**Background**

Server rooms keep eight or more machines in a rack with no screen or keyboard. Technicians need one shared console for service work: a pull-out rackmount KVM console with a 17-inch screen, a keyboard with number block, a pointing device and an eight-server switch.

We make sheet-metal enclosures with electronics. We expect to sell 3,000 consoles a year.

**Goals**

- Stow in one EIA-310 19-inch rack unit: 450 mm between posts, 43.65 mm high at most.
- Show 1280 x 1024 at 60 Hz. The screen leans back at least 15 degrees past upright and stays where it is put.
- Servers boot unattended and never lose sight of a monitor, keyboard or mouse, whichever one is selected.
- Connect a local monitor, USB and PS/2 keyboards and mice, and one further switch.
- Let one technician replace the console from the front with a screwdriver, with the servers running.
- Factory cost of 400 euros at most.

**Constraints**

- Front-to-rear post distance 650 to 800 mm. At 650 mm only plugs may stand behind the rear posts.
- Equipment in the unit above stands up to 35 mm proud of the rack's face. The rack door leaves 45 mm.
- Mass 15 kg at most.
- The open console bears 100 N of leaning hands at its front edge. Pushing it home takes 40 N at most.
- Existing server cables end in one 15-pin high-density plug with 4-40 screws. Its hood is 31 mm wide and 15 mm high.
- Mains 100 to 240 V through an IEC C14 inlet, 20 W at most. Earth path to touchable metal under 0.1 ohm.
- 0 to 40 °C, indoors, with nothing to clean or replace on a schedule.
- Tooling money covers one small injection mould and a few cheap tools, but no press or casting dies.

The designer's answer:

**What the rack leaves us**

Three cases size the metalwork.

- *Leaning hands.* The drawer's front edge stands 505 mm ahead of the rack's face when open, so 100 N there makes 50 N m.
- *Screen against its neighbour.* The raised lid must pass in front of equipment 35 mm proud.
- *Width.* Rails, slides and rear supports share 450 mm with the screen.

**Layout: what moves and what stays**

1. **One drawer carries both screen and keyboard.** Separate drawers would let the screen stay out alone, but two 35 mm slides stacked need 70 mm and we have 43.65. The lid is 23 mm thick and folds down over the keys with 3 mm to spare.

2. **The switch stays at the back of the rack.** In the drawer it would drag eight server cables along. At about 7 mm each, two abreast on a 16 mm arm, they stack 28 mm high, and there is 23.5 mm between the arm and its cover. With a fixed switch, one 7.5 mm harness travels. The depth divides into 100 mm for the switch box, 100 mm for the folded arm and 377 mm for the drawer.

**Getting the screen clear of the unit above**

3. **Slides with overtravel.** A normal full-extension 457 mm slide, with the lid leaning back 15 degrees, leaves the handle about 12 mm ahead of the rack's face. It needs 35. We buy a three-member slide with 508 mm of travel. The lid then leans 18 degrees past upright and the handle passes the neighbour by about 9 mm. A lock-out holds the drawer open against typing.

4. **One-way friction hinges.** The lid is estimated at 3.9 kg and needs 6.7 N m when flat.
   - Two hinges give 10 N m towards shut and 5 N m towards open.
   - Lifting takes (6.7 + 5) / 0.38 = 31 N at the handle. Equal friction both ways would take 44 N.
   - Over the last 5 degrees the closing friction halves to 5 N m, so the lid settles by its own weight and does not stand above its rack unit.

**Carrying an open drawer**

5. **Support at front and rear posts.** On the front ears alone, 25 N m a side over 31.75 mm of screw spacing pulls about 800 N on a screw. That is far past yield for a 1.5 mm ear. Telescoping rear brackets hold the console's tail down instead.
   - The hands put 100 x 505 / 650 / 2 = 39 N on each. We allow 60 N with the drawer's weight.
   - At 800 mm the strip, 29 x 2.5 mm, overhangs its sleeve by 242 mm: 60 x 242 / 350 mm³ = 41 MPa.
   - The brackets stay in the rack when the console is drawn forward, which lets one person draw it out; unplugging it from the front is still unsolved.

6. **The width budget.** From the post inwards each side has 1 mm of air, a 4.5 mm sleeve, a 1.5 mm rail, a 7.5 mm spacer and a 13.2 mm slide. The latch's strike needs 8 mm beside the lid's front bar, so the slide stands off the rail and an aluminium bar fills the gap.

**Holding it home**

7. **One sprung bolt at the right.** It enters a groove in the strike by 4 mm, and a knob draws it 6 mm. The spring gives 0.54 N/mm x 10.2 mm = 5.5 N at rest and 8.7 N drawn. A 31 degree ramp pushes the bolt back on closing. A second bolt would need a linkage behind the handle, and the slides already keep the drawer square.

8. **A handle 38 mm deep** clears the rack door and leaves 31 mm for fingers.

**Leading the cable**

9. **A two-link arm.** Its end pivots are 50.5 mm apart when shut and 558.5 mm apart when open, so links under 279 mm could not reach. At 310 mm the arm stays bent at full travel and folds again when pushed. The harness leaves box and drawer over the pivots, so the stroke bends it and does not pull it.

**Eight servers that never notice**

10. **A keyboard and mouse controller for each port.** One shared controller would be cheaper, but a server would lose its keyboard at every change. Each port also ends its video lines and supplies monitor data at all times. These circuits are not in the model yet.

11. **Two rows of sockets.** Ten 15-pin sockets at 35 mm take 350 mm of the 435 mm panel. Inlet, rocker, earth screw and four console sockets need about 111 mm more. The chain socket and PS/2 sockets therefore sit on a second board, on 16 mm pillars. This puts the stacked 15-pin sockets 17.6 mm apart, enough for 15 mm hoods.

**Metal, mass and money**

12. **Folded mild steel, 1 to 1.5 mm for the main sheets.** Cast trays and lids need dies we cannot pay for. Aluminium sheet of equal stiffness would be 1.4 times as thick, lighter and dearer, and the mass limit does not call for it, so the cost aim settles on steel. Making the tray floor and lid back 2 mm instead of 1.2 would add about 1.8 kg and use up the whole 15 kg.

13. **No fan.** The load is 13 W, 8 W of it in the screen.

**Making it, 3,000 a year**

- *Rails, box, covers, tray, deck, lid shell, bezel:* turret punched, folded, powder coated. They need one inside radius per gauge, bend reliefs, and bare metal at earth points.
- *Sleeves, rear brackets, arm links, small brackets:* laser cut, and folded where needed.
- *Handle:* steel bar, bent, drilled and tapped.
- *Strike:* one aluminium extrusion, sawn, drilled and tapped, for both hands. *Spacer:* flat bar, sawn and drilled.
- *Bolt:* turned. *Spring:* coiled. *Knob:* ABS, the one mould.
- *Gasket and key overlay:* steel-rule cut.
- *Boards:* FR4, sockets soldered at the edge.
- *Bought:* slides, hinges, LCD, display controller, keyboard, touchpad, 12 V supply, sockets, inlet, harnesses.

**Assembly**

1. Weld sleeves and brackets, coat, and press in standoffs and studs.
2. Lid: handle, latch and hinges, then the bezel with its screen.
3. Drawer: boards, keyboard and touchpad, then lid, deck and hinge cover.
4. Box: inlet, boards, supply, harness, cover.
5. Strikes, spacers and slides to the rails, rails to the box, drawer to the slides.
6. Fit the arm and draw its ties tight with the drawer right out.
7. Test earth, insulation, ports and latch.

**Check against the brief**

| Target | Verdict |
|---|---|
| One rack unit, 450 mm between posts | Met: 42.5 high, 448 wide |
| Post distance 650 to 800 mm | Met: 560 to 900 |
| Only plugs behind the posts at 650 mm | Missed: body reaches 584, but the rear brackets' ears, 2.5 thick, sit behind the posts. Question to the buyer, to settle before release: may they stay, or must they go inside the posts, where their screws would still show behind? |
| Lean 15 degrees, neighbour 35 mm proud | Met: 18 degrees, about 9 mm clear |
| Screen stays put | To be tested; 10 N m against 6.7 flat. In the last 5 degrees it settles shut instead |
| Door room 45 mm | Met: 38 |
| 15 kg | Met: 13.3 |
| 100 N on the open drawer | To be tested; hands and the whole console's weight make 230 N, slides are rated 441 N a pair, but for a load spread over the drawer. Their maker must confirm 100 N at the front edge at full travel before release |
| Closing within 40 N | To be tested; latch estimated at 18 N dry |
| 1280 x 1024 at 60 Hz, unattended boot | To be tested |
| Cable hoods 31 x 15 mm | Met: sockets 35 and 17.6 apart |
| Local console and further switch | Sockets provided; function to be tested |
| Swap from the front | Missed in part: it comes out forwards on four screws, but its cables are unplugged from behind. Unless the buyer lets the technician unplug them there first, we must work out a dock before release that holds the plugs and stays in the rack, at a cost in money and depth. |
| Mains 100 to 240 V by C14, 20 W | Inlet and voltage range met; rated 13 W, full load on the local sockets to be tested |
| Earth under 0.1 ohm | To be tested |
| 0 to 40 °C, no upkeep | No fan or filter; heat to be tested |
| Tooling | One mould, for the knob; the strike's extrusion die and the steel rules are not costed, and need quotes to set against the tooling money |
| 400 euros | Not costed; served by folded steel, bought slides and hinges, and one strike section. Parts and labour must be priced before release |

The model still has the rear brackets' ears behind the posts, and it has no dock yet.

Accepted weak spots:

- Stowing needs both slide releases worked.
- The latch holds one side only.
- Nothing is sealed.
- Circuits and firmware are separate work; the switch's boards are drawn without their chips.

design.py (build123d, millimetres) builds the pieces and their assembly, and ends with product, the parts list, where each made piece names the folder of its shop programs. Its other words: bodies: what moves as one, the first standing still; joins: how the copies of a body hold; joints: a tree, each at 0 in the pose drawn; after: joints that move first; holds_by: the pair that keeps a setting, or hand, or load; stops: copies that meet at the end of a range; loops: pins that close a linkage; springs: their two ends; cables: drawn only; order: each copy with the way it comes from, and how far; show: about six seconds of the product at work; stands: false if it is held, hung or bolted down; mounted: what a wall, door or bench holds; comes_out: pulls right out; in_place: wound, tied or threaded where it sits; carries: the load of its use; yearly: how many are made in a year; spec: the ratings, loads, sizes and flows of such a product; tools: tool points with their payload. Part 1 of 2:

FILE: design.py
"""1U rack console: a drawer with a fold-up 17-inch screen, a keyboard and an 8-port KVM switch.
The rear panel is at y = 0, the rack ears at y = DEPTH; left and right are the user's (left is +x).
The pieces of the lid are drawn shut, and LID swings them open."""
from math import asin, cos, degrees, radians

from build123d import *


X, Y, Z = Vector(1, 0, 0), Vector(0, 1, 0), Vector(0, 0, 1)
SIDES, CUT, ON_FLOOR = (1, -1), Mode.SUBTRACT, (Align.CENTER, Align.CENTER, Align.MIN)
THIN, THICK = 1, 1.2  # sheet gauges; every inside radius is one thickness
FIT = 0.25  # room on each side of a coated piece that lies in another
HEAD, CLEAR = {3: 5, 4: 6}, {3: 3.6, 4: 4.5}  # small countersunk heads, whose cone ends within the sheet
RELIEF, COLLAR_H, CLINCH_M3, CLINCH_M4, STANDOFF_H, STUD_L, CONE_T = 2, 1.1, 4.2, 5.4, 4, 12, 0.3

# Rails and rack faces (EIA-310, 19 inch, 1U)
DEPTH, HEIGHT, RAIL_X, RAIL_T = 580, 42.5, 219.5, 1.5
MID, WEB_X = HEIGHT / 2, RAIL_X - RAIL_T
EAR_X, EAR_HOLE_X, EAR_PITCH = 482.6 / 2, 465.1 / 2, 31.75 / 2
RAIL_TOP, RAIL_NOSE, RAIL_FOOT, RAIL_STEP_Y = 21.5, 9, 13, 558
SLEEVE_Y, SLEEVE_H, SLEEVE_W = (20, 505), 31.5, 4.5
BRACKET_L, BRACKET_H, BRACKET_T, BRACKET_R, BRACKET_NOSE, BRACKET_TRAVEL = 450, SLEEVE_H - 2 * (THIN + FIT), 2.5, 1.5, 25, 340
BRACKET_X, BRACKET_Y = RAIL_X + 0.3, SLEEVE_Y[0] - BRACKET_T - BRACKET_R
STRIKE_X, STRIKE_Y, STRIKE_SCREW_Y = 210, 553, 559.5
STRIKE_RAMP, STRIKE_GROOVE = (4.2, 7), (565, 572.3, 5)

# Slides and cable arm
SPACER, SPACER_Y = (7.5, 30), 205
SLIDE_W, SLIDE_Y, STROKE = 13.2, (101, 558), 508  # an 18-inch slide with 2 inches of overtravel; it takes a side space of 12.7 to 13.5
SLIDE_X, STAGE = WEB_X - SPACER[0], STROKE / 2
RAIL_SCREWS, DRAWER_SCREWS = (220, 320, 508), (280, 410, 530)
ARM_X, ARM_L, ARM_W, ARM_T, ARM_Z, ARM_REACH, ARM_WASHER = 150, 310, 16, 2, 19, 25, 1
WAVE_GAP, PIVOT_THREAD = 0.7, 8
LAYER = ARM_T + ARM_WASHER
ARM_TIES, HARNESS_D, HARNESS_Z = (85, 205), 7.5, 33  # the harness leaves box and drawer straight over the arm's pivots
NECK, NECK_L, NECK_RIM = 10, 1.3, 2  # its strain reliefs

# Switch box
BOX_X, BOX_Y, BOX_Z, PANEL_TOP, WALL_TOP = WEB_X - 0.2, 100, RAIL_T, 40.8, 37.8
BOX_SCREW_X, BOX_SCREWS = RAIL_X - 8.2, (15, 50, 85)
COVER_X, COVER_Y, COVER_LIP, COVER_SCREWS, COVER_SCREW_Z, ANGLE_SCREW_Z = 196.5, 198, 4.5, (-175, 0, 175), 37.3, 33
LAP_X, LAP_Z, LAP_LIP, ANGLE_LEG = BOX_X - THIN - FIT, 33, 5, 14
INLET, ROCKER, EARTH = (-194.5, 22), (-166.5, 22), (-149, 23.5)
BOX_STUD, SUPPLY, SUPPLY_HOLES = (-149, 30), (-163, 72.5), (-27.5, 27.5)
PCB_T, PORT_PITCH, CONSOLE_X, INPUT_X, JACK_PITCH = 1.6, 35, -86.7, (-130.8, -113.4), 25
HOST_X = [CONSOLE_X + PORT_PITCH * (8 - i) for i in range(8)]
DSUB_AXIS, USB_AXIS, USB_LIPS, DIN_AXIS, PILLAR_H = 6.25, 3.6, (14.4, 7), 7, 16
DSUB_LUG, USB_PEG_Y, DIN_PEG_Y = 10.89, 9.9, 5.7
MAIN_Z = BOX_Z + STANDOFF_H
MAIN_TOP = MAIN_Z + PCB_T
UPPER_Z = MAIN_TOP + PILLAR_H
UPPER_TOP = UPPER_Z + PCB_T
DSUBS = [(x, MAIN_TOP + DSUB_AXIS) for x in HOST_X] + [(CONSOLE_X, UPPER_TOP + DSUB_AXIS), (CONSOLE_X, MAIN_TOP + DSUB_AXIS)]
BOARD_EDGE = THIN + 0.4
MAIN_BOARD = [(-141, BOARD_EDGE), (209, BOARD_EDGE), (209, 91), (-121, 91), (-121, 44), (-141, 44)]  # it goes round the supply
UPPER_BOARD = (-141, -69, BOARD_EDGE, 44)
MAIN_HOLES = [(-105, 22), *[(x - PORT_PITCH / 2, 22) for x in HOST_X[::2]], *[(x, 87) for x in (-79, 5, 112, 204)], (-116, 49)]
PILLARS = [(-136, 39), (-74, 22)]
POWER_PLUG, SCREEN_PLUG, VIDEO_PLUG, KEYS_PLUG = (30, 84), (128, 78), (172, 82), (-15, 85)
LINK_PLUG, UPPER_PLUG = (-102, 85), (-102, 37)

# Drawer
TRAY_X, TRAY_Y, TRAY_Z, TRAY_TOP, TRAY_LIP = SLIDE_X - SLIDE_W, (200.5, 577.5), 1.7, 40.5, 12
FLOOR_Z, TRAY_IN = TRAY_Z + THICK, TRAY_X - THICK
DECK_X, DECK_Z, DECK_SCREW_Z, DECK_SCREWS = TRAY_IN - FIT, 14.5, 8.3, (315, 430, 545)
DECK_FEET, DECK_FOOT_L = [(s * 119, 247) for s in SIDES], 13
KEY_PITCH, KEYBOARD_Y, PAD_AT, PAD_SIZE = 18.5, 408, (52, 528), (82, 50)
KEYBOARD_HOLES, PAD_HOLES = [(x, y) for x in (-160, 0, 160) for y in (-45, 45)], [(x, y) for x in (-51, 51) for y in (-25, 25)]
KEY_ROWS = [[1] * 19, [1] * 13 + [2] + [1] * 4, [1.5] + [1] * 12 + [1.5] + [1] * 4, [1.75] + [1] * 11 + [2.25] + [1] * 4,
            [2.25] + [1] * 10 + [1.75] + [1] * 5, [1.5, 1.5, 1.5, 6.5, 1.5, 1.5, 1, 2, 1, 1]]
KEY_FIELD = (19 * KEY_PITCH + 2, 6 * KEY_PITCH + 2)
BUTTON_PITCH, BUTTON_Y, LAMP_Y, BUTTON_D = 16, 288, 276, 8
BUTTON_HOLE, LAMP_HOLE = BUTTON_D + 1, 4
BUTTONS = [BUTTON_PITCH * (3.5 - i) for i in range(8)]
LOCK_LAMPS = [(-118 - 14 * i, 344) for i in range(3)]
SELECTOR_Z = TRAY_Z + STANDOFF_H
SELECTOR_TOP = SELECTOR_Z + PCB_T
SELECTOR_BOARD = (-70, 130, 262, 325)
SELECTOR_HOLES = [(x, 299) for x in (-60, -20, 20, 60)] + [(124, 268), (124, 319)]
TRUNK_PLUG, KEYBOARD_PLUG, PAD_PLUG = (100, 266), (30, 321), (66, 321)
CABLE_WAYS, CLIP_AT, TRAY_STUD = ((90, 110), (-108, -68)), (-55, 228), (60, 222)
CONTROLLER_AT, CONTROLLER_HOLES = (-134, 305), [(x, y) for x in (-50, 50) for y in (-25, 25)]
STRIP_Y, BLOCK_X, BLOCK_Y, BLOCK_LIP, STRIP_SCREW = 221.5, 132, 255, 8.5, (130, 209)

# Lid
AXIS_Y, AXIS_Z, OPENING = 238, 31, 108
LID_X, WING_X, BAR_X, CHIN_X, CHIN_Y, NOTCH_Y, WING_Y, BEZEL_Z, LID_SIDE = 195, 208, 210, 130, 226, 259, 559.5, 19.5, 21
LID_IN, BAR_IN = HEIGHT - THICK, DEPTH - THICK
LEAF_SCREWS, LEAF_Y, LID_SCREWS, LID_SCREW_Z = (140.5, 181.5), NOTCH_Y + 4.5, (300, 413, 526), 32
FOOT_X, FOOT_SCREWS, FOOT_SCREW_Z, CHEEK_T = 161, (AXIS_Y - 17, AXIS_Y + 10), 14, 6
BEZEL_X = LID_X - THICK - FIT
LEAF_X = BEZEL_X - THIN - 0.1
SCREEN_Y, WINDOW, LCD, FOAM_T = 413, (340, 272), (358.5, 296.5, 10.3), 1
GASKET = [(WINDOW[0] + more, WINDOW[1] + more) for more in (14, 2)]
LCD_Z, GLASS = BEZEL_Z + THIN + 0.7 * FOAM_T, (346, 278, 1.5)
LCD_SCREWS, LCD_SCREW_Z = (SCREEN_Y - 80, SCREEN_Y + 80), LCD_Z + 6
LCD_SEAT = LCD[0] / 2 + 0.4  # the module is 0.5 wider at most
MENU_X, MENU_Y, MENU_LAMP_X, MENU_POSTS, MENU_POST_H, OVERLAY = (30, 10, -10, -30), 247, -42, (-52, 52), 8, (120, 34, 0.5)
MENU_PLUG, LOOM_X, LOOM_Z, LID_STUD, BUMPER_AT = (-20, 8), 30, LID_IN - NECK / 2, (90, 243), (186, 550)
HANDLE_X, HANDLE_Z, HANDLE_OUT, HANDLE_SECTION, HANDLE_R, HANDLE_TAP = 63.5, 29, 38, (7, 16, 3), 12, 10
PLATE_T, LOCK_T = 2, 0.5
BOLT_Y, BOLT_Z, BOLT_D, TAIL_D, BOLT_TIP, BOLT_L, THROW = 569, 30, 5, 4, -214, 76, 6
KNOB_X, KNOB, FORK_X, FORK_T = -176.5, (7, 12, 6), -170.5, 2
GUIDE_X, BUSH_D = (-162, -143.8), 7
CLIP_X, CLIP_GROOVE = FORK_X + FORK_T + 0.1, (3.2, 0.65)
SPRING_X, SPRING_D, SPRING_WIRE, SPRING_FREE = CLIP_X + 0.6, 5.8, 0.6, 33
SPRING_L = GUIDE_X[1] - THICK - SPRING_X


def at(point, axis):
    """A place whose z points along axis."""
    return Plane(origin=point, z_dir=axis).location


def block(x0, x1, y0, y1, z0, z1, mode=Mode.ADD):
    with Locations(((x0 + x1) / 2, (y0 + y1) / 2, (z0 + z1) / 2)):
        Box(abs(x1 - x0), abs(y1 - y0), abs(z1 - z0), mode=mode)


def rod(point, axis, d, length, mode=Mode.ADD):
    with Locations(at(point, axis)):
        Cylinder(d / 2, length, align=ON_FLOOR, mode=mode)


def patch(u0, u1, v0, v1, r=0, mode=Mode.ADD):
    """A rectangle in a sketch, by its sides."""
    with Locations(((u0 + u1) / 2, (v0 + v1) / 2)):
        size = abs(u1 - u0), abs(v1 - v0)
        RectangleRounded(*size, r, mode=mode) if r else Rectangle(*size, mode=mode)


def flange(a, b, up, out, height, t, r=None):
    """An edge flange with its bend. a to b is the outside corner line; the plate ends r + t before it."""
    a, b, outer = Vector(a), Vector(b), (r or t) + t
    with BuildSketch(Plane(origin=a, x_dir=-out, z_dir=up.cross(out))) as section:
        with Locations((outer, outer)):
            Circle(outer)
            Circle(outer - t, mode=CUT)
        patch(0, outer, 0, outer, mode=Mode.INTERSECT)
        if height > outer:
            patch(0, t, outer, height)
    extrude(section.sketch, (b - a).length, dir=(b - a).normalized())


def collar(point, axis, t):
    """An extruded hole, tapped M3; point lies on the face that the screw enters."""
    rod(point, axis, 3 + t, t + COLLAR_H)
    rod(point, axis, 3, t + COLLAR_H, CUT)


def countersink(point, normal, d, t, washer=0):
    with Locations(at(point, normal)):
        CounterSinkHole(CLEAR[d] / 2, HEAD[d] / 2 + washer, t, 90)


def notch(x, y0, y1, z, width=NECK):
    """The seat of a strain relief, open to the top."""
    block(x - width / 2, x + width / 2, y0, y1, z - NECK / 2, HEIGHT, CUT)


def handed(part, side):
    return part if side == 1 else part.mirror(Plane.YZ)


def make_rail(side=1):
    t, bend = RAIL_T, 2 * RAIL_T
    with BuildPart() as rail:
        block(WEB_X, RAIL_X, 0, DEPTH - bend, bend, HEIGHT - bend)
        flange((RAIL_X, 0, HEIGHT), (RAIL_X, DEPTH - 5, HEIGHT), -X, Z, RAIL_TOP, t)
        block(0, RAIL_X - RAIL_NOSE, RAIL_STEP_Y, DEPTH, MID, HEIGHT, CUT)  # room for the lid's wing
        flange((RAIL_X, 0, 0), (RAIL_X, DEPTH - 5, 0), -X, -Z, RAIL_FOOT, t)
        flange((WEB_X, DEPTH, bend), (WEB_X, DEPTH, HEIGHT - bend), X, Y, bend, t)
        with BuildSketch(Plane.XZ.offset(-DEPTH)) as ear:  # rack 19 1U
            patch(WEB_X + bend, EAR_X, 0, HEIGHT)
            fillet(ear.vertices().group_by(Axis.X)[-1], 2)
            with Locations((EAR_HOLE_X, MID)), GridLocations(0, EAR_PITCH, 1, 3):
                SlotOverall(9, 6.5, mode=CUT)
        extrude(amount=t)
        for y in (*RAIL_SCREWS, STRIKE_SCREW_Y):
            countersink((RAIL_X, y, MID), X, 4, t)
        for y in BOX_SCREWS:
            countersink((BOX_SCREW_X, y, 0), -Z, 3, t, CONE_T)  # bare, for a toothed washer
    return handed(rail.part, side)


def make_sleeve():
    half, (y0, y1) = SLEEVE_H / 2, SLEEVE_Y
    with BuildPart() as sleeve:
        block(SLEEVE_W - THIN, SLEEVE_W, y0, y1, 2 * THIN - half, half - 2 * THIN)
        for s in SIDES:
            flange((SLEEVE_W, y0, s * half), (SLEEVE_W, y1, s * half), -X, s * Z, SLEEVE_W, THIN)
        for y in RAIL_SCREWS[:2]:
            rod((0, y, 0), X, 9, SLEEVE_W, CUT)  # the slide's screws pass here
    return sleeve.part


def make_rear_bracket():
    t, bend, half = BRACKET_T, BRACKET_T + BRACKET_R, BRACKET_H / 2
    with BuildPart() as bracket:
        with BuildSketch(Plane.YZ):
            Polygon((bend, -half), (BRACKET_L - BRACKET_NOSE, -half), (BRACKET_L, -7), (BRACKET_L, 7),
                    (BRACKET_L - BRACKET_NOSE, half), (bend, half), align=None)
            with Locations((BRACKET_L - 12, 0)):
                Circle(2.5, mode=CUT)
        extrude(amount=t)
        flange((0, 0, -half), (0, 0, half), X, -Y, bend, t, BRACKET_R)
        with BuildSketch(Plane.XZ) as ear:  # rack 19 1U
            patch(bend, EAR_X - BRACKET_X, -MID, MID)
            fillet(ear.vertices().group_by(Axis.X)[-1], 2)
            with Locations((EAR_HOLE_X - BRACKET_X, 0)), GridLocations(0, EAR_PITCH, 1, 3):
                Circle(3.25, mode=CUT)
        extrude(amount=-t)
    return bracket.part


STRIKE_H, STRIKE_W = HEIGHT - 4 * RAIL_T, WEB_X - STRIKE_X
STRIKE_SECTION = [(0.7, STRIKE_Y), (STRIKE_W, STRIKE_Y), (STRIKE_W, DEPTH), (STRIKE_RAMP[0], DEPTH), (0, DEPTH - STRIKE_RAMP[1]),
                  (0, STRIKE_GROOVE[1]), (STRIKE_GROOVE[2], STRIKE_GROOVE[1]), (STRIKE_GROOVE[2], STRIKE_GROOVE[0]), (0.7, STRIKE_GROOVE[0])]


def make_strike():
    """A ramp of 31 degrees, then an upright groove that takes the bolt also when the lid is a little ajar."""
    with BuildPart() as strike:
        with BuildSketch():
            Polygon(*STRIKE_SECTION, align=None)
        extrude(amount=STRIKE_H / 2, both=True)
        rod((0, STRIKE_SCREW_Y, 0), X, 4, STRIKE_W, CUT)
    return strike.part


def make_slide_spacer():  # its end keeps the strike from turning
    with BuildPart() as spacer:
        block(0, SPACER[0], SPACER_Y, STRIKE_Y, -SPACER[1] / 2, SPACER[1] / 2)
        for y in RAIL_SCREWS:
            rod((0, y, 0), X, CLEAR[4], SPACER[0], CUT)
    return spacer.part


def d_shape(width, height, r, mode=Mode.ADD):
    """The outline of a D-sub shell, wide side up."""
    with BuildSketch() as shape:
        Trapezoid(width, height, 80, rotation=180)
        fillet(shape.vertices(), r)
    add(shape.sketch, mode=mode)


def make_switch_box():
    t, bend, top = THIN, 2 * THIN, BOX_Z + THIN
    with BuildPart() as box:
        with BuildSketch(Plane.XY.offset(BOX_Z)):
            patch(bend - BOX_X, BOX_X - bend, 3, BOX_Y - 3)
            patch(3 - BOX_X, BOX_X - 3, bend, BOX_Y - bend)
            with Locations(*MAIN_HOLES, *PILLARS):
                Circle(CLINCH_M3 / 2, mode=CUT)
            with Locations(BOX_STUD):
                Circle(2, mode=CUT)
        extrude(amount=t)
        flange((3 - BOX_X, 0, BOX_Z), (BOX_X - 3, 0, BOX_Z), Z, -Y, bend, t)
        flange((3 - BOX_X, BOX_Y, BOX_Z), (BOX_X - 3, BOX_Y, BOX_Z), Z, Y, bend, t)
        block(-BOX_X, BOX_X, BOX_Y - t, BOX_Y, BOX_Z + bend, WALL_TOP)
        notch(ARM_X, BOX_Y - t, BOX_Y, HARNESS_Z)
        with BuildSketch(Plane.XZ) as panel:
            patch(-BOX_X, BOX_X, BOX_Z + bend, PANEL_TOP)
            fillet(panel.vertices().group_by(Axis.Y)[-1], 2)
            for s in SIDES:  # a notch under each seam
                patch(s * COVER_X, s * (COVER_X + 3), PANEL_TOP - 2, PANEL_TOP, mode=CUT)
            with Locations(INLET):
                Rectangle(20, 27.5, mode=CUT)
            with Locations(ROCKER):
                Rectangle(7, 19.4, mode=CUT)
            with Locations(EARTH):
                Circle(CLINCH_M4 / 2, mode=CUT)
            with Locations([(x, UPPER_TOP + DIN_AXIS) for x in INPUT_X]):
                Circle(6.1, mode=CUT)
            with Locations([(x, MAIN_TOP + USB_AXIS) for x in INPUT_X]):
                Rectangle(USB_LIPS[0] + 0.8, USB_LIPS[1] + 0.8, mode=CUT)
            with Locations(DSUBS):  # DE-15, mounted from behind
                d_shape(21.5, 11.2, 3, CUT)
                SlotOverall(JACK_PITCH + 3.2, 3.2, mode=CUT)
        extrude(amount=-t)
        for s in SIDES:
            flange((s * BOX_X, 3, BOX_Z), (s * BOX_X, BOX_Y - 3, BOX_Z), Z, s * X, WALL_TOP - BOX_Z, t)
            for y in BOX_SCREWS:
                collar((s * BOX_SCREW_X, y, BOX_Z), Z, t)
        for x in COVER_SCREWS:
            countersink((x, 0, COVER_SCREW_Z), -Y, 3, t)
            rod((x, BOX_Y, ANGLE_SCREW_Z), -Y, 3.4, t, CUT)
        for x in SUPPLY_HOLES:
            countersink((SUPPLY[0] + x, SUPPLY[1], BOX_Z), -Z, 3, t)
    return box.part


def make_box_cover():
    t, bend, y0 = THIN, 2 * THIN, THIN
    with BuildPart() as cover:
        with BuildSketch(Plane.XY.offset(HEIGHT)):
            patch(bend - COVER_X, COVER_X - bend, y0 + 3, COVER_Y - 3)
            patch(3 - COVER_X, COVER_X - 3, y0 + bend, COVER_Y - bend)
        extrude(amount=-t)
        for s, y in zip(SIDES, (COVER_Y, y0)):
            flange((s * COVER_X, y0 + 3, HEIGHT), (s * COVER_X, COVER_Y - 3, HEIGHT), -Z, s * X, COVER_LIP, t)
            flange((3 - COVER_X, y, HEIGHT), (COVER_X - 3, y, HEIGHT), -Z, s * Y, COVER_LIP, t)
            # Behind the inlet's body each side steps down, and runs on under the seam and the rail into the box's wall
            a, b, x = THIN + INLET_BACK + 2 * FIT, BOX_Y - t - 3, COVER_X - t
            block(s * x, s * COVER_X, a, b, LAP_Z + bend, HEIGHT - bend)
            flange((s * x, a, LAP_Z), (s * x, b, LAP_Z), s * X, -Z, bend, t)
            block(s * (x + bend), s * (LAP_X - bend), a, b, LAP_Z, LAP_Z + t)
            flange((s * LAP_X, a, LAP_Z + t), (s * LAP_X, b, LAP_Z + t), -Z, s * X, LAP_LIP, t)
        for x in COVER_SCREWS:
            block(x - 6, x + 6, y0, y0 + t, COVER_SCREW_Z - 4.8, HEIGHT - COVER_LIP)
            collar((x, y0, COVER_SCREW_Z), Y, t)
    return cover.part


def make_cover_angle():
    t, half, rim = THIN, COVER_X - 2.5, NECK / 2 + NECK_RIM + FIT
    with BuildPart() as angle:
        block(-half, half, -ANGLE_LEG, -2 * t, -t, 0)
        flange((-half, 0, 0), (half, 0, 0), -Z, Y, ANGLE_LEG, t)
        block(ARM_X - rim, ARM_X + rim, -t, 0, -ANGLE_LEG, HARNESS_Z + NECK / 2 - HEIGHT + t, CUT)  # holds the strain relief down
        for x in COVER_SCREWS:
            collar((x, 0, ANGLE_SCREW_Z - HEIGHT + THIN), -Y, t)
    return angle.part


def make_arm_bracket():
    with BuildPart() as bracket:
        with BuildSketch() as foot:
            patch(-12, 12, 2 * ARM_T, ARM_REACH + 8)
            fillet(foot.vertices().group_by(Axis.Y)[-1], 2)
            with Locations((0, ARM_REACH)):
                Circle(2, mode=CUT)  # M4
        extrude(amount=ARM_T)
        flange((-12, 0, ARM_T), (12, 0, ARM_T), -Z, -Y, 14, ARM_T)
    return bracket.part


def make_link(elbow_d):
    with BuildPart() as link:
        with BuildSketch():
            with Locations((ARM_L / 2, 0)):
                SlotCenterToCenter(ARM_L, ARM_W)
            with Locations([(x, s * ARM_W / 2) for x in ARM_TIES for s in SIDES]):
                Rectangle(4, 4, mode=CUT)  # seats for the ties
            Circle(2.6, mode=CUT)
            with Locations((ARM_L, 0)):
                Circle(elbow_d / 2, mode=CUT)
        extrude(amount=ARM_T)
    return link.part


def make_box_link():
    return make_link(4)  # M4 at the elbow


def make_drawer_link():
    return make_link(5.2)

def make_tray():
    t, bend, (y0, y1), half = THICK, 2 * THICK, TRAY_Y, TRAY_X - 3.6
    with BuildPart() as tray:
        with BuildSketch(Plane.XY.offset(TRAY_Z)):
            patch(bend - TRAY_X, TRAY_X - bend, y0 + 3.6, RAIL_STEP_Y)
            patch(-half, half, y0 + bend, y1 - bend)
            with Locations(TRAY_POSTS):
                Circle(CLINCH_M3 / 2, mode=CUT)
            with Locations(TRAY_STUD):
                Circle(2, mode=CUT)
        extrude(amount=t)
        flange((-half, y1, TRAY_Z), (half, y1, TRAY_Z), Z, Y, TRAY_LIP - TRAY_Z, t)
        flange((-half, y0, TRAY_Z), (half, y0, TRAY_Z), Z, -Y, HEIGHT - THIN - bend - TRAY_Z, t)
        flange((-half, y0, HEIGHT - THIN), (half, y0, HEIGHT - THIN), Y, Z, 14, t)
        notch(ARM_X, y0, y0 + 14, HARNESS_Z)
        for x, y in FLOOR_SCREWS:
            countersink((x, y, TRAY_Z), -Z, 3, t)
        for s in SIDES:
            flange((s * TRAY_X, y0 + 3.6, TRAY_Z), (s * TRAY_X, RAIL_STEP_Y, TRAY_Z), Z, s * X, TRAY_TOP - TRAY_Z, t)
            fillet(tray.edges(Select.LAST).filter_by(Axis.X).group_by(Axis.Z)[-1].sort_by(Axis.Y)[-1], 2)
            collar((s * STRIP_SCREW[0], STRIP_SCREW[1], HEIGHT - THIN), -Z, t)
            for y in DRAWER_SCREWS:
                countersink((s * TRAY_IN, y, MID), -s * X, 4, t)
            for y in DECK_SCREWS:
                countersink((s * TRAY_X, y, DECK_SCREW_Z), s * X, 3, t)
            for y in FOOT_SCREWS:
                countersink((s * TRAY_X, y, FOOT_SCREW_Z), s * X, 4, t)
    return tray.part


def make_deck():
    t, bend, y0, y1, half, drop = THIN, 2 * THIN, BLOCK_Y - THIN, TRAY_Y[1] - THICK - FIT, DECK_X - 3, DECK_Z - FLOOR_Z
    with BuildPart() as deck:
        with BuildSketch(Plane.XY.offset(DECK_Z)):
            patch(bend - DECK_X, DECK_X - bend, y0 + 3, y1 - 3)
            patch(-half, half, y0 + bend, y1 - bend)
            for s in SIDES:
                patch(s * (BLOCK_X - 4), s * BLOCK_X, y0, y0 + 3, mode=CUT)  # bend reliefs
            with Locations((0, KEYBOARD_Y)):
                Rectangle(*KEY_FIELD, mode=CUT)
            with Locations(PAD_AT):
                Rectangle(*PAD_SIZE, mode=CUT)
            with Locations([(x, BUTTON_Y) for x in BUTTONS]):
                Circle(BUTTON_HOLE / 2, mode=CUT)
            with Locations([(x, LAMP_Y) for x in BUTTONS] + LOCK_LAMPS):
                Circle(LAMP_HOLE / 2, mode=CUT)
        extrude(amount=-t)
        flange((-half, y1, DECK_Z), (half, y1, DECK_Z), -Z, Y, drop - THICK, t)
        flange((4 - BLOCK_X, y0, DECK_Z), (BLOCK_X - 4, y0, DECK_Z), -Z, -Y, drop - bend, t)
        flange((4 - BLOCK_X, y0 + t, FLOOR_Z), (BLOCK_X - 4, y0 + t, FLOOR_Z), -Y, -Z, DECK_FOOT_L, t)
        for x0, x1 in CABLE_WAYS:
            block(x0, x1, y0 - DECK_FOOT_L, y0 + t, FLOOR_Z, FLOOR_Z + 7, CUT)
        for x, y in DECK_FEET:
            collar((x, y, FLOOR_Z), Z, t)
        for s in SIDES:
            flange((s * DECK_X, y0 + 3, DECK_Z), (s * DECK_X, y1 - 3, DECK_Z), -Z, s * X, drop - THICK, t)
            flange((s * BLOCK_X, y0, DECK_Z - t), (s * half, y0, DECK_Z - t), Z, -Y, HEIGHT - BLOCK_LIP - DECK_Z + t, t)
            for y in DECK_SCREWS:
                collar((s * DECK_X, y, DECK_SCREW_Z), -s * X, t)
    return deck.part


def make_hinge_cover():
    t, bend, y0, half = THIN, 2 * THIN, TRAY_Y[0] - THIN, DECK_X
    with BuildPart() as cover:
        with BuildSketch(Plane.XY.offset(HEIGHT)):
            patch(-half, half, y0 + bend, BLOCK_Y - bend)
            patch(-BLOCK_X, BLOCK_X, STRIP_Y, BLOCK_Y, mode=CUT)
        extrude(amount=-t)
        flange((-half, y0, HEIGHT), (half, y0, HEIGHT), -Z, -Y, HEIGHT - HARNESS_Z - NECK / 2, t)  # holds the strain relief down
        for s in SIDES:
            flange((s * BLOCK_X, BLOCK_Y, HEIGHT), (s * half, BLOCK_Y, HEIGHT), -Z, Y, BLOCK_LIP, t)
            countersink((s * STRIP_SCREW[0], STRIP_SCREW[1], HEIGHT), Z, 3, t)
    return cover.part


def make_lid_shell():
    t, bend = THICK, 2 * THICK
    with BuildPart() as shell:
        with BuildSketch(Plane.XY.offset(HEIGHT)):
            for half, y0, y1 in ((CHIN_X - bend, CHIN_Y, NOTCH_Y - RELIEF), (CHIN_X - bend - t, CHIN_Y, NOTCH_Y),
                                 (LID_X - bend, NOTCH_Y, WING_Y - RELIEF), (LID_X - bend - t, NOTCH_Y, WING_Y),
                                 (WING_X - bend, WING_Y, DEPTH - bend - t), (WING_X - bend - t, WING_Y, DEPTH - bend)):
                patch(-half, half, y0, y1)
            with Locations(LID_STUD):
                Circle(2, mode=CUT)
        extrude(amount=-t)
        flange((bend + t - WING_X, DEPTH, HEIGHT), (WING_X - bend - t, DEPTH, HEIGHT), -Z, Y, bend, t)
        with BuildSketch(Plane.XZ.offset(-DEPTH)) as bar:
            patch(-BAR_X, BAR_X, 1, HEIGHT - bend)
            fillet(bar.vertices().group_by(Axis.Y)[0], 2)
            with Locations((KNOB_X + THROW / 2, BOLT_Z)):
                Rectangle(KNOB[0] + THROW, KNOB[1] + 0.4, mode=CUT)
            with Locations([(s * HANDLE_X, HANDLE_Z) for s in SIDES]):
                Circle(2.25, mode=CUT)
        extrude(amount=t)
        for s in SIDES:
            for x, y0, y1 in ((CHIN_X, CHIN_Y, NOTCH_Y - RELIEF), (LID_X, NOTCH_Y, WING_Y - RELIEF), (WING_X, WING_Y, DEPTH - bend - t)):
                flange((s * x, y0, HEIGHT), (s * x, y1, HEIGHT), -Z, s * X, LID_SIDE, t)
            block(s * CHIN_X, s * (CHIN_X - t), AXIS_Y - 3.5, AXIS_Y + 3.5, 0, AXIS_Z + 3.5, CUT)  # the hinge's shaft passes here
            for x in LEAF_SCREWS:
                countersink((s * x, LEAF_Y, HEIGHT), Z, 3, t)
            for y in LID_SCREWS:
                countersink((s * LID_X, y, LID_SCREW_Z), s * X, 3, t)
        rod((-WING_X, BOLT_Y, BOLT_Z), X, BUSH_D, t, CUT)
    return shell.part


def make_bezel():
    t, bend, side, chin, rise = THIN, 2 * THIN, BEZEL_X, CHIN_X - THICK - 0.3, LID_IN - 0.3 - BEZEL_Z
    with BuildPart() as bezel:
        with BuildSketch(Plane.XY.offset(BEZEL_Z)):
            patch(-chin, chin, CHIN_Y + bend, NOTCH_Y + 3)
            patch(3 - side, side - 3, NOTCH_Y + 3, BAR_IN - 0.5)
            patch(bend - side, side - bend, NOTCH_Y + 3, WING_Y - RELIEF)
            for s in SIDES:
                patch(s * (chin + RELIEF), s * (side - 3), NOTCH_Y + bend, NOTCH_Y + 3)
            with Locations((0, SCREEN_Y)):
                Rectangle(*WINDOW, mode=CUT)
            for d, places in ((BUTTON_HOLE, MENU_X), (LAMP_HOLE, [MENU_LAMP_X]), (CLINCH_M3, MENU_POSTS)):
                with Locations([(x, MENU_Y) for x in places]):
                    Circle(d / 2, mode=CUT)
        extrude(amount=t)
        flange((-chin, CHIN_Y, BEZEL_Z), (chin, CHIN_Y, BEZEL_Z), Z, -Y, rise, t)
        notch(LOOM_X, CHIN_Y, CHIN_Y + t, LOOM_Z)
        for s in SIDES:
            flange((s * (chin + RELIEF), NOTCH_Y, BEZEL_Z), (s * (side - 3), NOTCH_Y, BEZEL_Z), Z, -Y, rise, t)
            flange((s * side, NOTCH_Y + 3, BEZEL_Z), (s * side, WING_Y - RELIEF, BEZEL_Z), Z, s * X, rise - THICK, t)
            rod((s * side, LID_SCREWS[0], LID_SCREW_Z), -s * X, 3.4, t, CUT)  # this screw goes on into the hinge
            for y in LID_SCREWS[1:]:
                collar((s * side, y, LID_SCREW_Z), -s * X, t)
            for y in LCD_SCREWS:
                rod((s * side, y, LCD_SCREW_Z), -s * X, 7, t, CUT)  # the screen's screws pass here
    return bezel.part


def make_screen_bracket():
    t, half = THIN, LCD_SCREWS[1] - SCREEN_Y
    with BuildPart() as bracket:
        block(2 * t, 12, -half - 12, half + 12, 0, t)
        flange((0, -half - 12, 0), (0, half + 12, 0), Z, -X, 12, t)
        for s in SIDES:
            rod((0, s * half, LCD_SCREW_Z - BEZEL_Z - THIN), X, 4, t, CUT)
    return bracket.part


def make_screen_gasket():
    with BuildPart() as gasket:
        with BuildSketch():
            RectangleRounded(*GASKET[0], 1)
            RectangleRounded(*GASKET[1], 1, mode=CUT)
        extrude(amount=FOAM_T)
    return gasket.part


def make_overlay():
    with BuildPart() as overlay:
        with BuildSketch():
            RectangleRounded(*OVERLAY[:2], 3)
            with Locations([(x, 0) for x in MENU_X]):
                Circle(BUTTON_HOLE / 2, mode=CUT)
            with Locations((MENU_LAMP_X, 0)):
                Circle(LAMP_HOLE / 2, mode=CUT)
        extrude(amount=OVERLAY[2])
    return overlay.part


def make_handle():
    rise = HANDLE_OUT - HANDLE_SECTION[0] / 2
    with BuildPart() as handle:
        with BuildLine():
            FilletPolyline((-HANDLE_X, 0), (-HANDLE_X, rise), (HANDLE_X, rise), (HANDLE_X, 0), radius=HANDLE_R)
        with BuildSketch(Plane.XZ):
            with Locations((-HANDLE_X, 0)):
                RectangleRounded(*HANDLE_SECTION)
        sweep()
        for s in SIDES:
            rod((s * HANDLE_X, 0, 0), Y, 4, HANDLE_TAP, CUT)  # M4
            rod((s * HANDLE_X, 0, 0), Y, 3.3, HANDLE_TAP + 1.5, CUT)
    return handle.part


def make_handle_plate():  # backs the bar behind the handle
    with BuildPart() as plate:
        with BuildSketch():
            RectangleRounded(2 * HANDLE_X + 40, HANDLE_SECTION[1], 2)
            with Locations([(s * HANDLE_X, 0) for s in SIDES]):
                Circle(2.25, mode=CUT)
        extrude(amount=PLATE_T)
    return plate.part


def make_latch_guide():  # bears the bolt's tail and seats the spring
    t, (x0, x1) = THICK, GUIDE_X
    with BuildPart() as guide:
        block(x0, x1 - 2 * t, -6, 6, -t, 0)
        flange((x1, -6, 0), (x1, 6, 0), -Z, X, 17, t)
        rod((x1, 0, BOLT_Z - LID_IN), -X, TAIL_D + 0.4, t, CUT)
    return guide.part


# The bolt's half section as (radius, z), with the nose at z = 0 and the tail towards +z
BOLT_SHOULDER, BOLT_GROOVE, BOLT_NOSE = FORK_X - 0.1 - BOLT_TIP, CLIP_X - BOLT_TIP, 2


def make_latch_bolt():
    with BuildPart() as bolt:
        rod((0, 0, 0), Z, BOLT_D, BOLT_SHOULDER)
        fillet(bolt.edges().sort_by(Axis.Z)[0], BOLT_NOSE)
        rod((0, 0, BOLT_SHOULDER), Z, TAIL_D, BOLT_L - BOLT_SHOULDER)
        chamfer(bolt.edges().sort_by(Axis.Z)[-1], 0.5)
        with BuildSketch(Plane.XY.offset(BOLT_GROOVE)):  # DIN 6799 3.2
            Circle(TAIL_D)
            Circle(CLIP_GROOVE[0] / 2, mode=CUT)
        extrude(amount=CLIP_GROOVE[1], mode=CUT)
    return bolt.part


SLIDER_T = 2


def make_latch_slider():
    fork, seat = FORK_X - KNOB_X + FORK_T / 2, BOLT_Y - BAR_IN
    with BuildPart() as slider:
        with BuildSketch(Plane.XY.offset(-SLIDER_T)):
            patch(-10, 11, -8, 8, 1)
        extrude(amount=SLIDER_T, taper=1)
        with BuildSketch():
            RectangleRounded(*KNOB[:2], 1.5)
        extrude(amount=KNOB[2], taper=10)
        with BuildSketch(Plane.XY.offset(-SLIDER_T)):
            RectangleRounded(3.4, 8.4, 1)
        extrude(amount=KNOB[2] + 0.2, taper=6, mode=CUT)  # cored from behind
        fillet(slider.edges(Select.LAST).group_by(Axis.Z)[-1], 0.3)
        for x, r in ((fork, TAIL_D / 2 + 0.1), (-fork, BOLT_D / 2 + 0.1)):  # two forks ride on the bolt
            with BuildSketch(Plane.XY.offset(-SLIDER_T)):
                with Locations((x, 0)):
                    Rectangle(FORK_T, 11)
            extrude(amount=seat - 1.5, taper=0.6)
            fillet(slider.edges(Select.LAST).filter_by(Axis.Y).group_by(Axis.Z)[-1], 0.5)
            with BuildSketch(Plane.YZ.offset(x)):
                with Locations((0, seat + 0.2)):
                    Circle(r)
                Polygon((-r, seat + 0.2), (-r - 0.1, seat - 5), (r + 0.1, seat - 5), (r, seat + 0.2), align=None)
            extrude(amount=FORK_T, both=True, mode=CUT)
    return slider.part


def make_latch_spring():
    return tube(SPRING_D, SPRING_D - 2 * SPRING_WIRE, SPRING_L)


def corners(x0, x1, y0, y1):
    return [(x0, y0), (x1, y0), (x1, y1), (x0, y1)]


def board(outline, holes, sockets=(), pegs=()):
    """A bare board, with the holes for its screws, for the lugs of its D-sub sockets and for smaller pegs."""
    with BuildPart() as pcb:
        with BuildSketch() as shape:
            Polygon(*outline, align=None)
            fillet(shape.vertices(), 1)
            with Locations(*holes, *[(x + s * JACK_PITCH / 2, BOARD_EDGE + DSUB_LUG) for x in sockets for s in SIDES]):
                Circle(1.6, mode=CUT)
            if pegs:
                with Locations(pegs):
                    Circle(1.15, mode=CUT)
        extrude(amount=PCB_T)
    return pcb.part


TRAY_POSTS = SELECTOR_HOLES + [(u + x, v + y) for (u, v), holes in ((CONTROLLER_AT, CONTROLLER_HOLES), (PAD_AT, PAD_HOLES)) for x, y in holes]
FLOOR_SCREWS = DECK_FEET + [(x, KEYBOARD_Y + y) for x, y in KEYBOARD_HOLES]
MENU_BOARD, MENU_HOLES = (-58, 58, -11, 12), [(x, 0) for x in MENU_POSTS]


def make_switch_board():
    return board(MAIN_BOARD, MAIN_HOLES + PILLARS, [*HOST_X, CONSOLE_X], [(x + s * 6.57, USB_PEG_Y) for x in INPUT_X for s in SIDES])


def make_port_board():
    return board(corners(*UPPER_BOARD), PILLARS, [CONSOLE_X], [(x, DIN_PEG_Y) for x in INPUT_X])


def make_selector_board():
    return board(corners(*SELECTOR_BOARD), SELECTOR_HOLES)


def make_menu_board():
    return board(corners(*MENU_BOARD), MENU_HOLES)


# Bought parts. Those of the rear panel have their origin on its inner face, on their axis, and face -y.
def tube(outside, bore, length):
    with BuildPart() as ring:
        rod((0, 0, 0), Z, outside, length)
        rod((0, 0, 0), Z, bore, length, CUT)
    return ring.part


def hexagon(flats, length):
    with BuildSketch() as section:
        RegularPolygon(flats / 2, 6, major_radius=False)
    extrude(section.sketch, length)


def cross_recess(top, d):
    with BuildSketch(Plane.XY.offset(top)) as cross:
        Rectangle(0.9 * d, 0.22 * d)
        Rectangle(0.22 * d, 0.9 * d)
    extrude(cross.sketch, -0.4 * d, mode=CUT)


def make_flat_screw(d, length):
    with BuildPart() as screw:
        Cone(d / 2, HEAD[d] / 2, (HEAD[d] - d) / 2, align=(Align.CENTER, Align.CENTER, Align.MAX))
        rod((0, 0, 0), -Z, d, length)
        cross_recess(0, d * 0.8)
    return screw.part


def make_pan_screw(d, length):
    head, high = {3: (5.6, 2.4), 4: (8, 3.1)}[d]
    with BuildPart() as screw:
        rod((0, 0, 0), Z, head, high)
        fillet(screw.edges().sort_by(Axis.Z)[-1], high / 2)
        rod((0, 0, 0), -Z, d, length)
        cross_recess(high, d)
    return screw.part


def make_pivot_screw():
    with BuildPart() as screw:
        rod((0, 0, -LAYER - WAVE_GAP), -Z, 4, PIVOT_THREAD)
        rod((0, 0, 0), -Z, 5, LAYER + WAVE_GAP)
        rod((0, 0, 0), Z, 9, 2.5)
        cross_recess(2.5, 4)
    return screw.part


def make_pillar(flats, high, d, stud):
    """A hexagon pillar, male at the foot and female at the top."""
    with BuildPart() as pillar:
        hexagon(flats, high)
        rod((0, 0, 0), -Z, d, stud)
        rod((0, 0, high), -Z, d, min(high - 0.8, 6), CUT)
    return pillar.part


def make_clinch_nut():
    with BuildPart() as nut:
        rod((0, 0, 0), Z, 7.9, 2)
        rod((0, 0, 0), -Z, CLINCH_M4, 0.9)
        Hole(2)
    return nut.part


def make_earth_stud():
    with BuildPart() as stud:
        rod((0, 0, 0), Z, 4, STUD_L)
    return stud.part


def make_nut():
    with BuildPart() as nut:
        hexagon(7, 3.2)
        Hole(2)
    return nut.part


def make_lock_nut():
    with BuildPart() as nut:
        hexagon(7, 3.2)
        rod((0, 0, 0), Z, 6.6, 5)
        Hole(2)
    return nut.part


def make_ring_lug():
    with BuildPart() as lug:
        rod((0, 0, 0), Z, 8, 0.8)
        block(-2, 2, -12, 0, 0, 0.8)
        rod((0, -7, 2), -Y, 3.6, 6)
        Hole(2.15)
    return lug.part


def make_clip():
    with BuildPart() as clip:
        add(tube(7, 3.2, 0.6))
        with BuildSketch():
            Polygon((0, -1.3), (4, -1.6), (4, 1.6), (0, 1.3), align=None)
        extrude(amount=0.6, mode=CUT)
    return clip.part


def make_cone_washer():  # DIN 6798 V, under a countersunk M3
    top, bore = HEAD[3] / 2, CLEAR[3] / 2
    with BuildPart() as washer:
        with BuildSketch(Plane.XZ):
            Polygon((top, 0), (bore, bore - top), (bore, bore - top - CONE_T), (top + CONE_T, 0), align=None)
        revolve(axis=Axis.Z)
    return washer.part


def make_strain_relief():  # moulded on its harness; its neck slides into a notch; +y is outside
    half, rim = NECK / 2, NECK / 2 + NECK_RIM
    with BuildPart() as relief:
        block(-half, half, -NECK_L, 0, -half, half)
        for y in (0, -NECK_L - NECK_RIM):
            block(-rim, rim, y, y + NECK_RIM, -rim, half)
        rod((0, NECK_RIM, 0), -Y, HARNESS_D, NECK_L + 2 * NECK_RIM, CUT)
    return relief.part


def make_latch_bush():
    with BuildPart() as bush:
        rod((0, 0, 0), -Z, BUSH_D + 1.4, 0.5)
        rod((0, 0, 0), Z, BUSH_D, THICK)
        with Locations((0, 0, THICK)):
            Cone(BUSH_D / 2 + 0.3, BUSH_D / 2 - 0.3, 4, align=ON_FLOOR)  # snaps behind the sheet
        rod((0, 0, -0.5), Z, BOLT_D + 0.2, THICK + 4.5, CUT)
    return bush.part


def make_tie():
    half = ARM_W / 2 - 2
    with BuildPart() as tie:
        with BuildSketch(Plane.YZ):
            patch(-half - 1, half + 1, -1, ARM_T + HARNESS_D + 1, 1)
            patch(-half, half, 0, ARM_T + HARNESS_D, mode=CUT)
        extrude(amount=1.25, both=True)
    return tie.part


def make_cable_clip():
    with BuildPart() as clip:
        block(-8, 8, -4, 4, 0, 1)
        block(-4, 4, -4, 4, 1, 7)
        block(-3, 3, -4, 4, 1, 6, CUT)
    return clip.part


def make_bumper():
    with BuildPart() as bumper:
        Cone(3.35, 4, BEZEL_Z - DECK_Z, align=(Align.CENTER, Align.CENTER, Align.MAX))
    return bumper.part


def make_dsub_shell():  # DE-15 female, right angle, 4-40 nuts 25 apart
    with BuildPart() as shell:
        block(-15.4, 15.4, 0, 15, -DSUB_AXIS, DSUB_AXIS)
        with BuildSketch(Plane.XZ):
            d_shape(17.2, 7.9, 2.4)
            d_shape(16.2, 7, 2, CUT)
        extrude(amount=6)
        for s in SIDES:
            rod((s * JACK_PITCH / 2, 0, 0), Y, 2.85, 6, CUT)
    return shell.part


def make_dsub_insert():
    with BuildPart() as insert:
        with BuildSketch(Plane.XZ):
            d_shape(16.2, 7, 2)
        extrude(amount=6.2)
        with BuildSketch(Plane.XZ.offset(6.2)):
            with Locations((-0.3, 1.98), (0.8, 0), (-0.3, -1.98)), GridLocations(2.29, 0, 5, 1):
                Circle(0.5)
        extrude(amount=-5, mode=CUT)
    return insert.part


def make_usb_socket():  # USB-A, for a 12 x 4.5 plug
    with BuildPart() as socket:
        block(-6.55, 6.55, -1.4, 13.9, -2.9, 2.9)
        block(-6.55, 6.55, 0.4, 13.9, -USB_AXIS, 0)
        for w, h in ((USB_LIPS[0], 4), (11, USB_LIPS[1])):  # the mouth's flared lips
            block(-w / 2, w / 2, -1.4, -1.1, -h / 2, h / 2)
        block(-6.25, 6.25, -1.4, 7.5, -2.56, 2.56, CUT)
        block(-5.55, 5.55, -0.9, 7.5, 0.1, 1.95)
    return socket.part


def make_din_shell():  # mini-DIN 6, for a 9.5 plug
    with BuildPart() as shell:
        block(-7, 7, 0, 13, -DIN_AXIS, 6)
        rod((0, 0, 0), -Y, 11.6, 1.5)
        rod((0, -1.5, 0), Y, 9.7, 8, CUT)
    return shell.part

def make_din_insert():
    with BuildPart() as insert:
        rod((0, -1.2, 0), Y, 8.2, 7.7)
        with BuildSketch(Plane.XZ.offset(1.2)):
            with Locations([(s * x, z) for s in SIDES for x, z in ((2.1, 2), (2.6, -0.2), (1.3, -2.3))]):
                Circle(0.5)
            patch(-0.75, 0.75, 0, 2.8)
        extrude(amount=-6, mode=CUT)
    return insert.part


INLET_BACK, INLET_FLOOR = 16, 13


def make_inlet():  # IEC 60320 C14, snap-in, on its side
    with BuildPart() as inlet:
        with BuildSketch(Plane.XZ.offset(THIN)):
            RectangleRounded(23, 30.5, 1.5)
        extrude(amount=3)
        block(-9.9, 9.9, -THIN, INLET_BACK, -13.65, 13.65)
        with BuildSketch(Plane.YZ):
            for s in SIDES:  # snap barbs
                Polygon(*[(0, s * 13), (4, s * 13), (4, s * 13.65), (0, s * 14.25)][::s], align=None)
        extrude(amount=3, both=True)
        with BuildSketch(Plane.XZ.offset(THIN + 3)) as recess:
            Rectangle(16.3, 24.25)
            chamfer(recess.vertices().group_by(Axis.X)[0], 4.5)
            fillet(recess.vertices().group_by(Axis.X)[-1], 1.5)
        extrude(amount=-THIN - 3 - INLET_FLOOR, mode=CUT)
        for x, z in INLET_PINS:
            block(x - 2, x + 2, INLET_FLOOR, INLET_BACK, z - 1, z + 1, CUT)
    return inlet.part


INLET_PINS = [(2, -7), (2, 7), (-2, 0)]  # live, neutral, earth: looking in with earth uppermost, live is on the left


def make_inlet_pin(length):
    with BuildPart() as pin:
        block(-2, 2, INLET_FLOOR - length, INLET_BACK, -1, 1)
        chamfer(pin.faces().sort_by(Axis.Y)[0].edges(), 0.5)
        block(-2, 2, INLET_BACK, INLET_BACK + 7, -0.4, 0.4)
    return pin.part


def make_rocker_body():
    with BuildPart() as body:
        block(-4.75, 4.75, -THIN - 1.5, -THIN, -10.5, 10.5)
        block(-3.4, 3.4, -THIN, 12, -9.6, 9.6)
        with BuildSketch(Plane.YZ):
            for s in SIDES:  # snap barbs
                Polygon(*[(0, s * 9), (4, s * 9), (4, s * 9.6), (0, s * 10.2)][::s], align=None)
        extrude(amount=2, both=True)
        with BuildSketch(Plane.XZ.offset(THIN + 1.5)):
            SlotOverall(16.4, 5.8, rotation=90)
        extrude(amount=-5.5, mode=CUT)
        for s in SIDES:
            block(-2.4, 2.4, 12, 19, s * 3.5 - 0.4, s * 3.5 + 0.4)
    return body.part


def make_rocker():
    with BuildPart() as rocker:
        with BuildSketch(Plane.YZ):
            Polygon((-4, 7.5), (-3.6, 0), (-4, -7.5), (0, -7.5), (2, 0), (0, 7.5), align=None)
        extrude(amount=2.8, both=True)
        with BuildSketch(Plane.XZ):
            SlotOverall(14.6, 5.6, rotation=90)
        extrude(amount=5, both=True, mode=Mode.INTERSECT)
    return rocker.part


TERMINALS = [(-33, 16 - 8 * i, 14) for i in range(5)]  # live, neutral, earth, 0 V, 12 V


def make_supply():
    with BuildPart() as supply:
        block(-39, 39, -25.5, 25.5, 0, 28)
        block(-39, -27, -25.5, 25.5, 12, 28, CUT)
        for x, y, z in TERMINALS:
            rod((x, y, 12), Z, 6, z - 12)
        for x in SUPPLY_HOLES:
            rod((x, 0, 0), Z, 3, 5, CUT)
    return supply.part


def make_controller():
    with BuildPart() as controller:
        add(board(corners(-55, 55, -30, 30), CONTROLLER_HOLES))
        block(-10, 10, -10, 10, PCB_T, PCB_T + 2.5)
        block(25, 44, -28, -22, PCB_T, PCB_T + 4.5)
        block(48, 54, -10, 10, PCB_T, PCB_T + 4.5)
    return controller.part


def make_lcd_frame():
    with BuildPart() as frame:
        Box(*LCD, align=ON_FLOOR)
        Box(GLASS[0] + 3, GLASS[1] + 3, GLASS[2], align=ON_FLOOR, mode=CUT)
        for s in SIDES:
            for y in LCD_SCREWS:
                rod((s * LCD[0] / 2, y - SCREEN_Y, LCD_SCREW_Z - LCD_Z), -s * X, 3, 5, CUT)
    return frame.part


def make_lcd():
    with BuildPart() as lcd:
        Box(*GLASS, align=ON_FLOOR)
    return lcd.part


def make_keyboard():
    high = DECK_Z - THIN - FLOOR_Z
    with BuildPart() as keyboard:
        Box(KEY_FIELD[0] + 10, KEY_FIELD[1] + 10, high, align=ON_FLOOR)
        with BuildSketch(Plane.XY.offset(high)):
            Rectangle(KEY_FIELD[0] - 1, KEY_FIELD[1] - 1)
        extrude(amount=0.6)
        with BuildSketch(Plane.XY.offset(high + 0.6)):
            for row, keys in enumerate(KEY_ROWS):
                for i, wide in enumerate(keys):
                    with Locations(((9.5 - sum(keys[:i]) - wide / 2) * KEY_PITCH, (row - 2.5) * KEY_PITCH)):
                        Rectangle(wide * KEY_PITCH - 2.5, KEY_PITCH - 2.5)
        extrude(amount=2.4)
        for x, y in LOCK_LAMPS:
            block(x - 7, x + 7, y - KEYBOARD_Y - 4, 0, 0, high)
            rod((x, y - KEYBOARD_Y, high), Z, 3, THIN)
        for x, y in KEYBOARD_HOLES:
            rod((x, y, 0), Z, 3, 5, CUT)
    return keyboard.part


def make_touchpad():
    w, d, top = PAD_SIZE[0] / 2, PAD_SIZE[1] / 2, DECK_Z - THIN - SELECTOR_Z
    with BuildPart() as pad:
        add(board(corners(-w - 14, w + 14, -d - 6, d + 6), PAD_HOLES))  # its mounting plate
        block(-w - 6, w + 6, -d - 6, d + 6, PCB_T, top)
        for s in SIDES:
            block(s * 0.5, s * (w - 0.5), d - 10, d - 0.5, top, top + 0.8)
    return pad.part


BUTTON_H = DECK_Z + 1.3 - SELECTOR_TOP


def make_button():
    with BuildPart() as button:
        block(-3, 3, -3, 3, 0, 3.5)
        rod((0, 0, 3.5), Z, 3.5, 1.5)
        rod((0, 0, 5), Z, BUTTON_D, BUTTON_H - 5)
        fillet(button.edges().sort_by(Axis.Z)[-1], 0.8)
    return button.part


def make_lamp():
    with BuildPart() as lamp:
        rod((0, 0, 0), Z, 4, 3)
        rod((0, 0, 3), Z, 3, 5)
        fillet(lamp.edges().sort_by(Axis.Z)[-1], 1.4)
    return lamp.part


def make_hinge_foot(side=1):
    with BuildPart() as foot:
        block(FOOT_X - 25, TRAY_IN - THICK, AXIS_Y - 15, AXIS_Y + 15, FLOOR_Z, FLOOR_Z + 5)
        block(TRAY_IN - CHEEK_T, TRAY_IN, FOOT_SCREWS[0] - 5, AXIS_Y + 15, FLOOR_Z + THICK, FOOT_SCREW_Z + 6)  # takes the torque into the tray's wall
        block(FOOT_X - 25, FOOT_X + 25, AXIS_Y - 4, AXIS_Y + 4, FLOOR_Z, AXIS_Z)
        rod((FOOT_X - 25, AXIS_Y, AXIS_Z), X, 12, 50)
        block(CHIN_X + 1, FOOT_X - 20, AXIS_Y + 2, AXIS_Y + 8, FLOOR_Z, AXIS_Z - 5)  # opening stop
        rod((FOOT_X - 25, AXIS_Y, AXIS_Z), X, 6.04, 50, CUT)
        for y in FOOT_SCREWS:
            rod((TRAY_IN, y, FOOT_SCREW_Z), -X, 4, CHEEK_T, CUT)
    return handed(foot.part, side)


def make_hinge_leaf(side=1):
    x0, y0, y1, under = CHIN_X - 8, NOTCH_Y + 1.8, NOTCH_Y + 9, LID_IN - 4.5
    with BuildPart() as leaf:
        block(x0, LEAF_X, y0, y0 + 25, under, LID_IN)
        block(LEAF_X - CHEEK_T, LEAF_X, y0, LID_SCREWS[0] + 6, LID_SCREW_Z - 5, LID_IN)  # takes the torque into the lid's side
        rod((LEAF_X, LID_SCREWS[0], LID_SCREW_Z), -X, 3, CHEEK_T, CUT)
        with BuildSketch(Plane.YZ.offset(x0)):
            with Locations((AXIS_Y, AXIS_Z)):
                Circle(6)
            Polygon((AXIS_Y, AXIS_Z - 6), (y1, under), (y1, LID_IN), (y0, LID_IN), (AXIS_Y, AXIS_Z + 6), align=None)
        extrude(amount=4)
        rod((x0, AXIS_Y, AXIS_Z), X, 6, FOOT_X + 25 - x0)
        with BuildSketch(Plane.YZ.offset(CHIN_X + 1)):  # stop lug
            with Locations(Pos(AXIS_Y, AXIS_Z) * Rot(0, 0, 270 - OPENING)):
                Circle(4.5)
                Rectangle(9.5, 4, align=(Align.MIN, Align.CENTER))
        extrude(amount=FOOT_X - 25 - CHIN_X - 1.1)
        rod((FOOT_X + 25, AXIS_Y, AXIS_Z), X, 6, 0.1)
        rod((FOOT_X + 25.1, AXIS_Y, AXIS_Z), X, 9, 2)
        for x in LEAF_SCREWS:
            rod((x, LEAF_Y, under), Z, 3, 4.5, CUT)
    return handed(leaf.part, side)


# The slide's members: x runs outward from the drawer's wall; the ball rows are drawn as round ribs
RACES = ((4, 9), (7.2, 13.5))
SLIDE_LUG = SLIDE_Y[1] - 6


def races(row, y0, d, mode=Mode.ADD):
    for s in SIDES:
        rod((row[0], y0, s * row[1]), Y, d, SLIDE_Y[1] - y0, mode)


def make_slide_outer():
    y0, y1 = SLIDE_Y
    with BuildPart() as member:
        block(4.2, SLIDE_W, y0, y1, -17.6, 17.6)
        block(0, SLIDE_W - 1.2, y0 + 2, y1, -13.55, 13.55, CUT)
        races(RACES[1], y0 + 2, 3.1, CUT)
        for s in SIDES:
            block(10.1, SLIDE_W, SLIDE_LUG, y1, s * 6, s * 10)
        for y in RAIL_SCREWS:
            rod((SLIDE_W, y, 0), -X, 7, 3)
            rod((SLIDE_W, y, 0), -X, 4, 3, CUT)
    return member.part


def make_slide_middle():
    y0, y1 = SLIDE_Y[0] + 2, SLIDE_Y[1]
    with BuildPart() as member:
        block(1.7, 9.8, y0, y1, -13.5, 13.5)
        block(0, 8.6, y0 + 2, y1, -9.05, 9.05, CUT)
        for row in RACES:
            races(row, y0, 3)
        for s in SIDES:
            block(9.8, 11.2, SLIDE_LUG - STAGE - 6, SLIDE_LUG - STAGE, s * 6, s * 10)
            block(5.6, 8.6, SLIDE_LUG, y1, s * 3, s * 6)
    return member.part
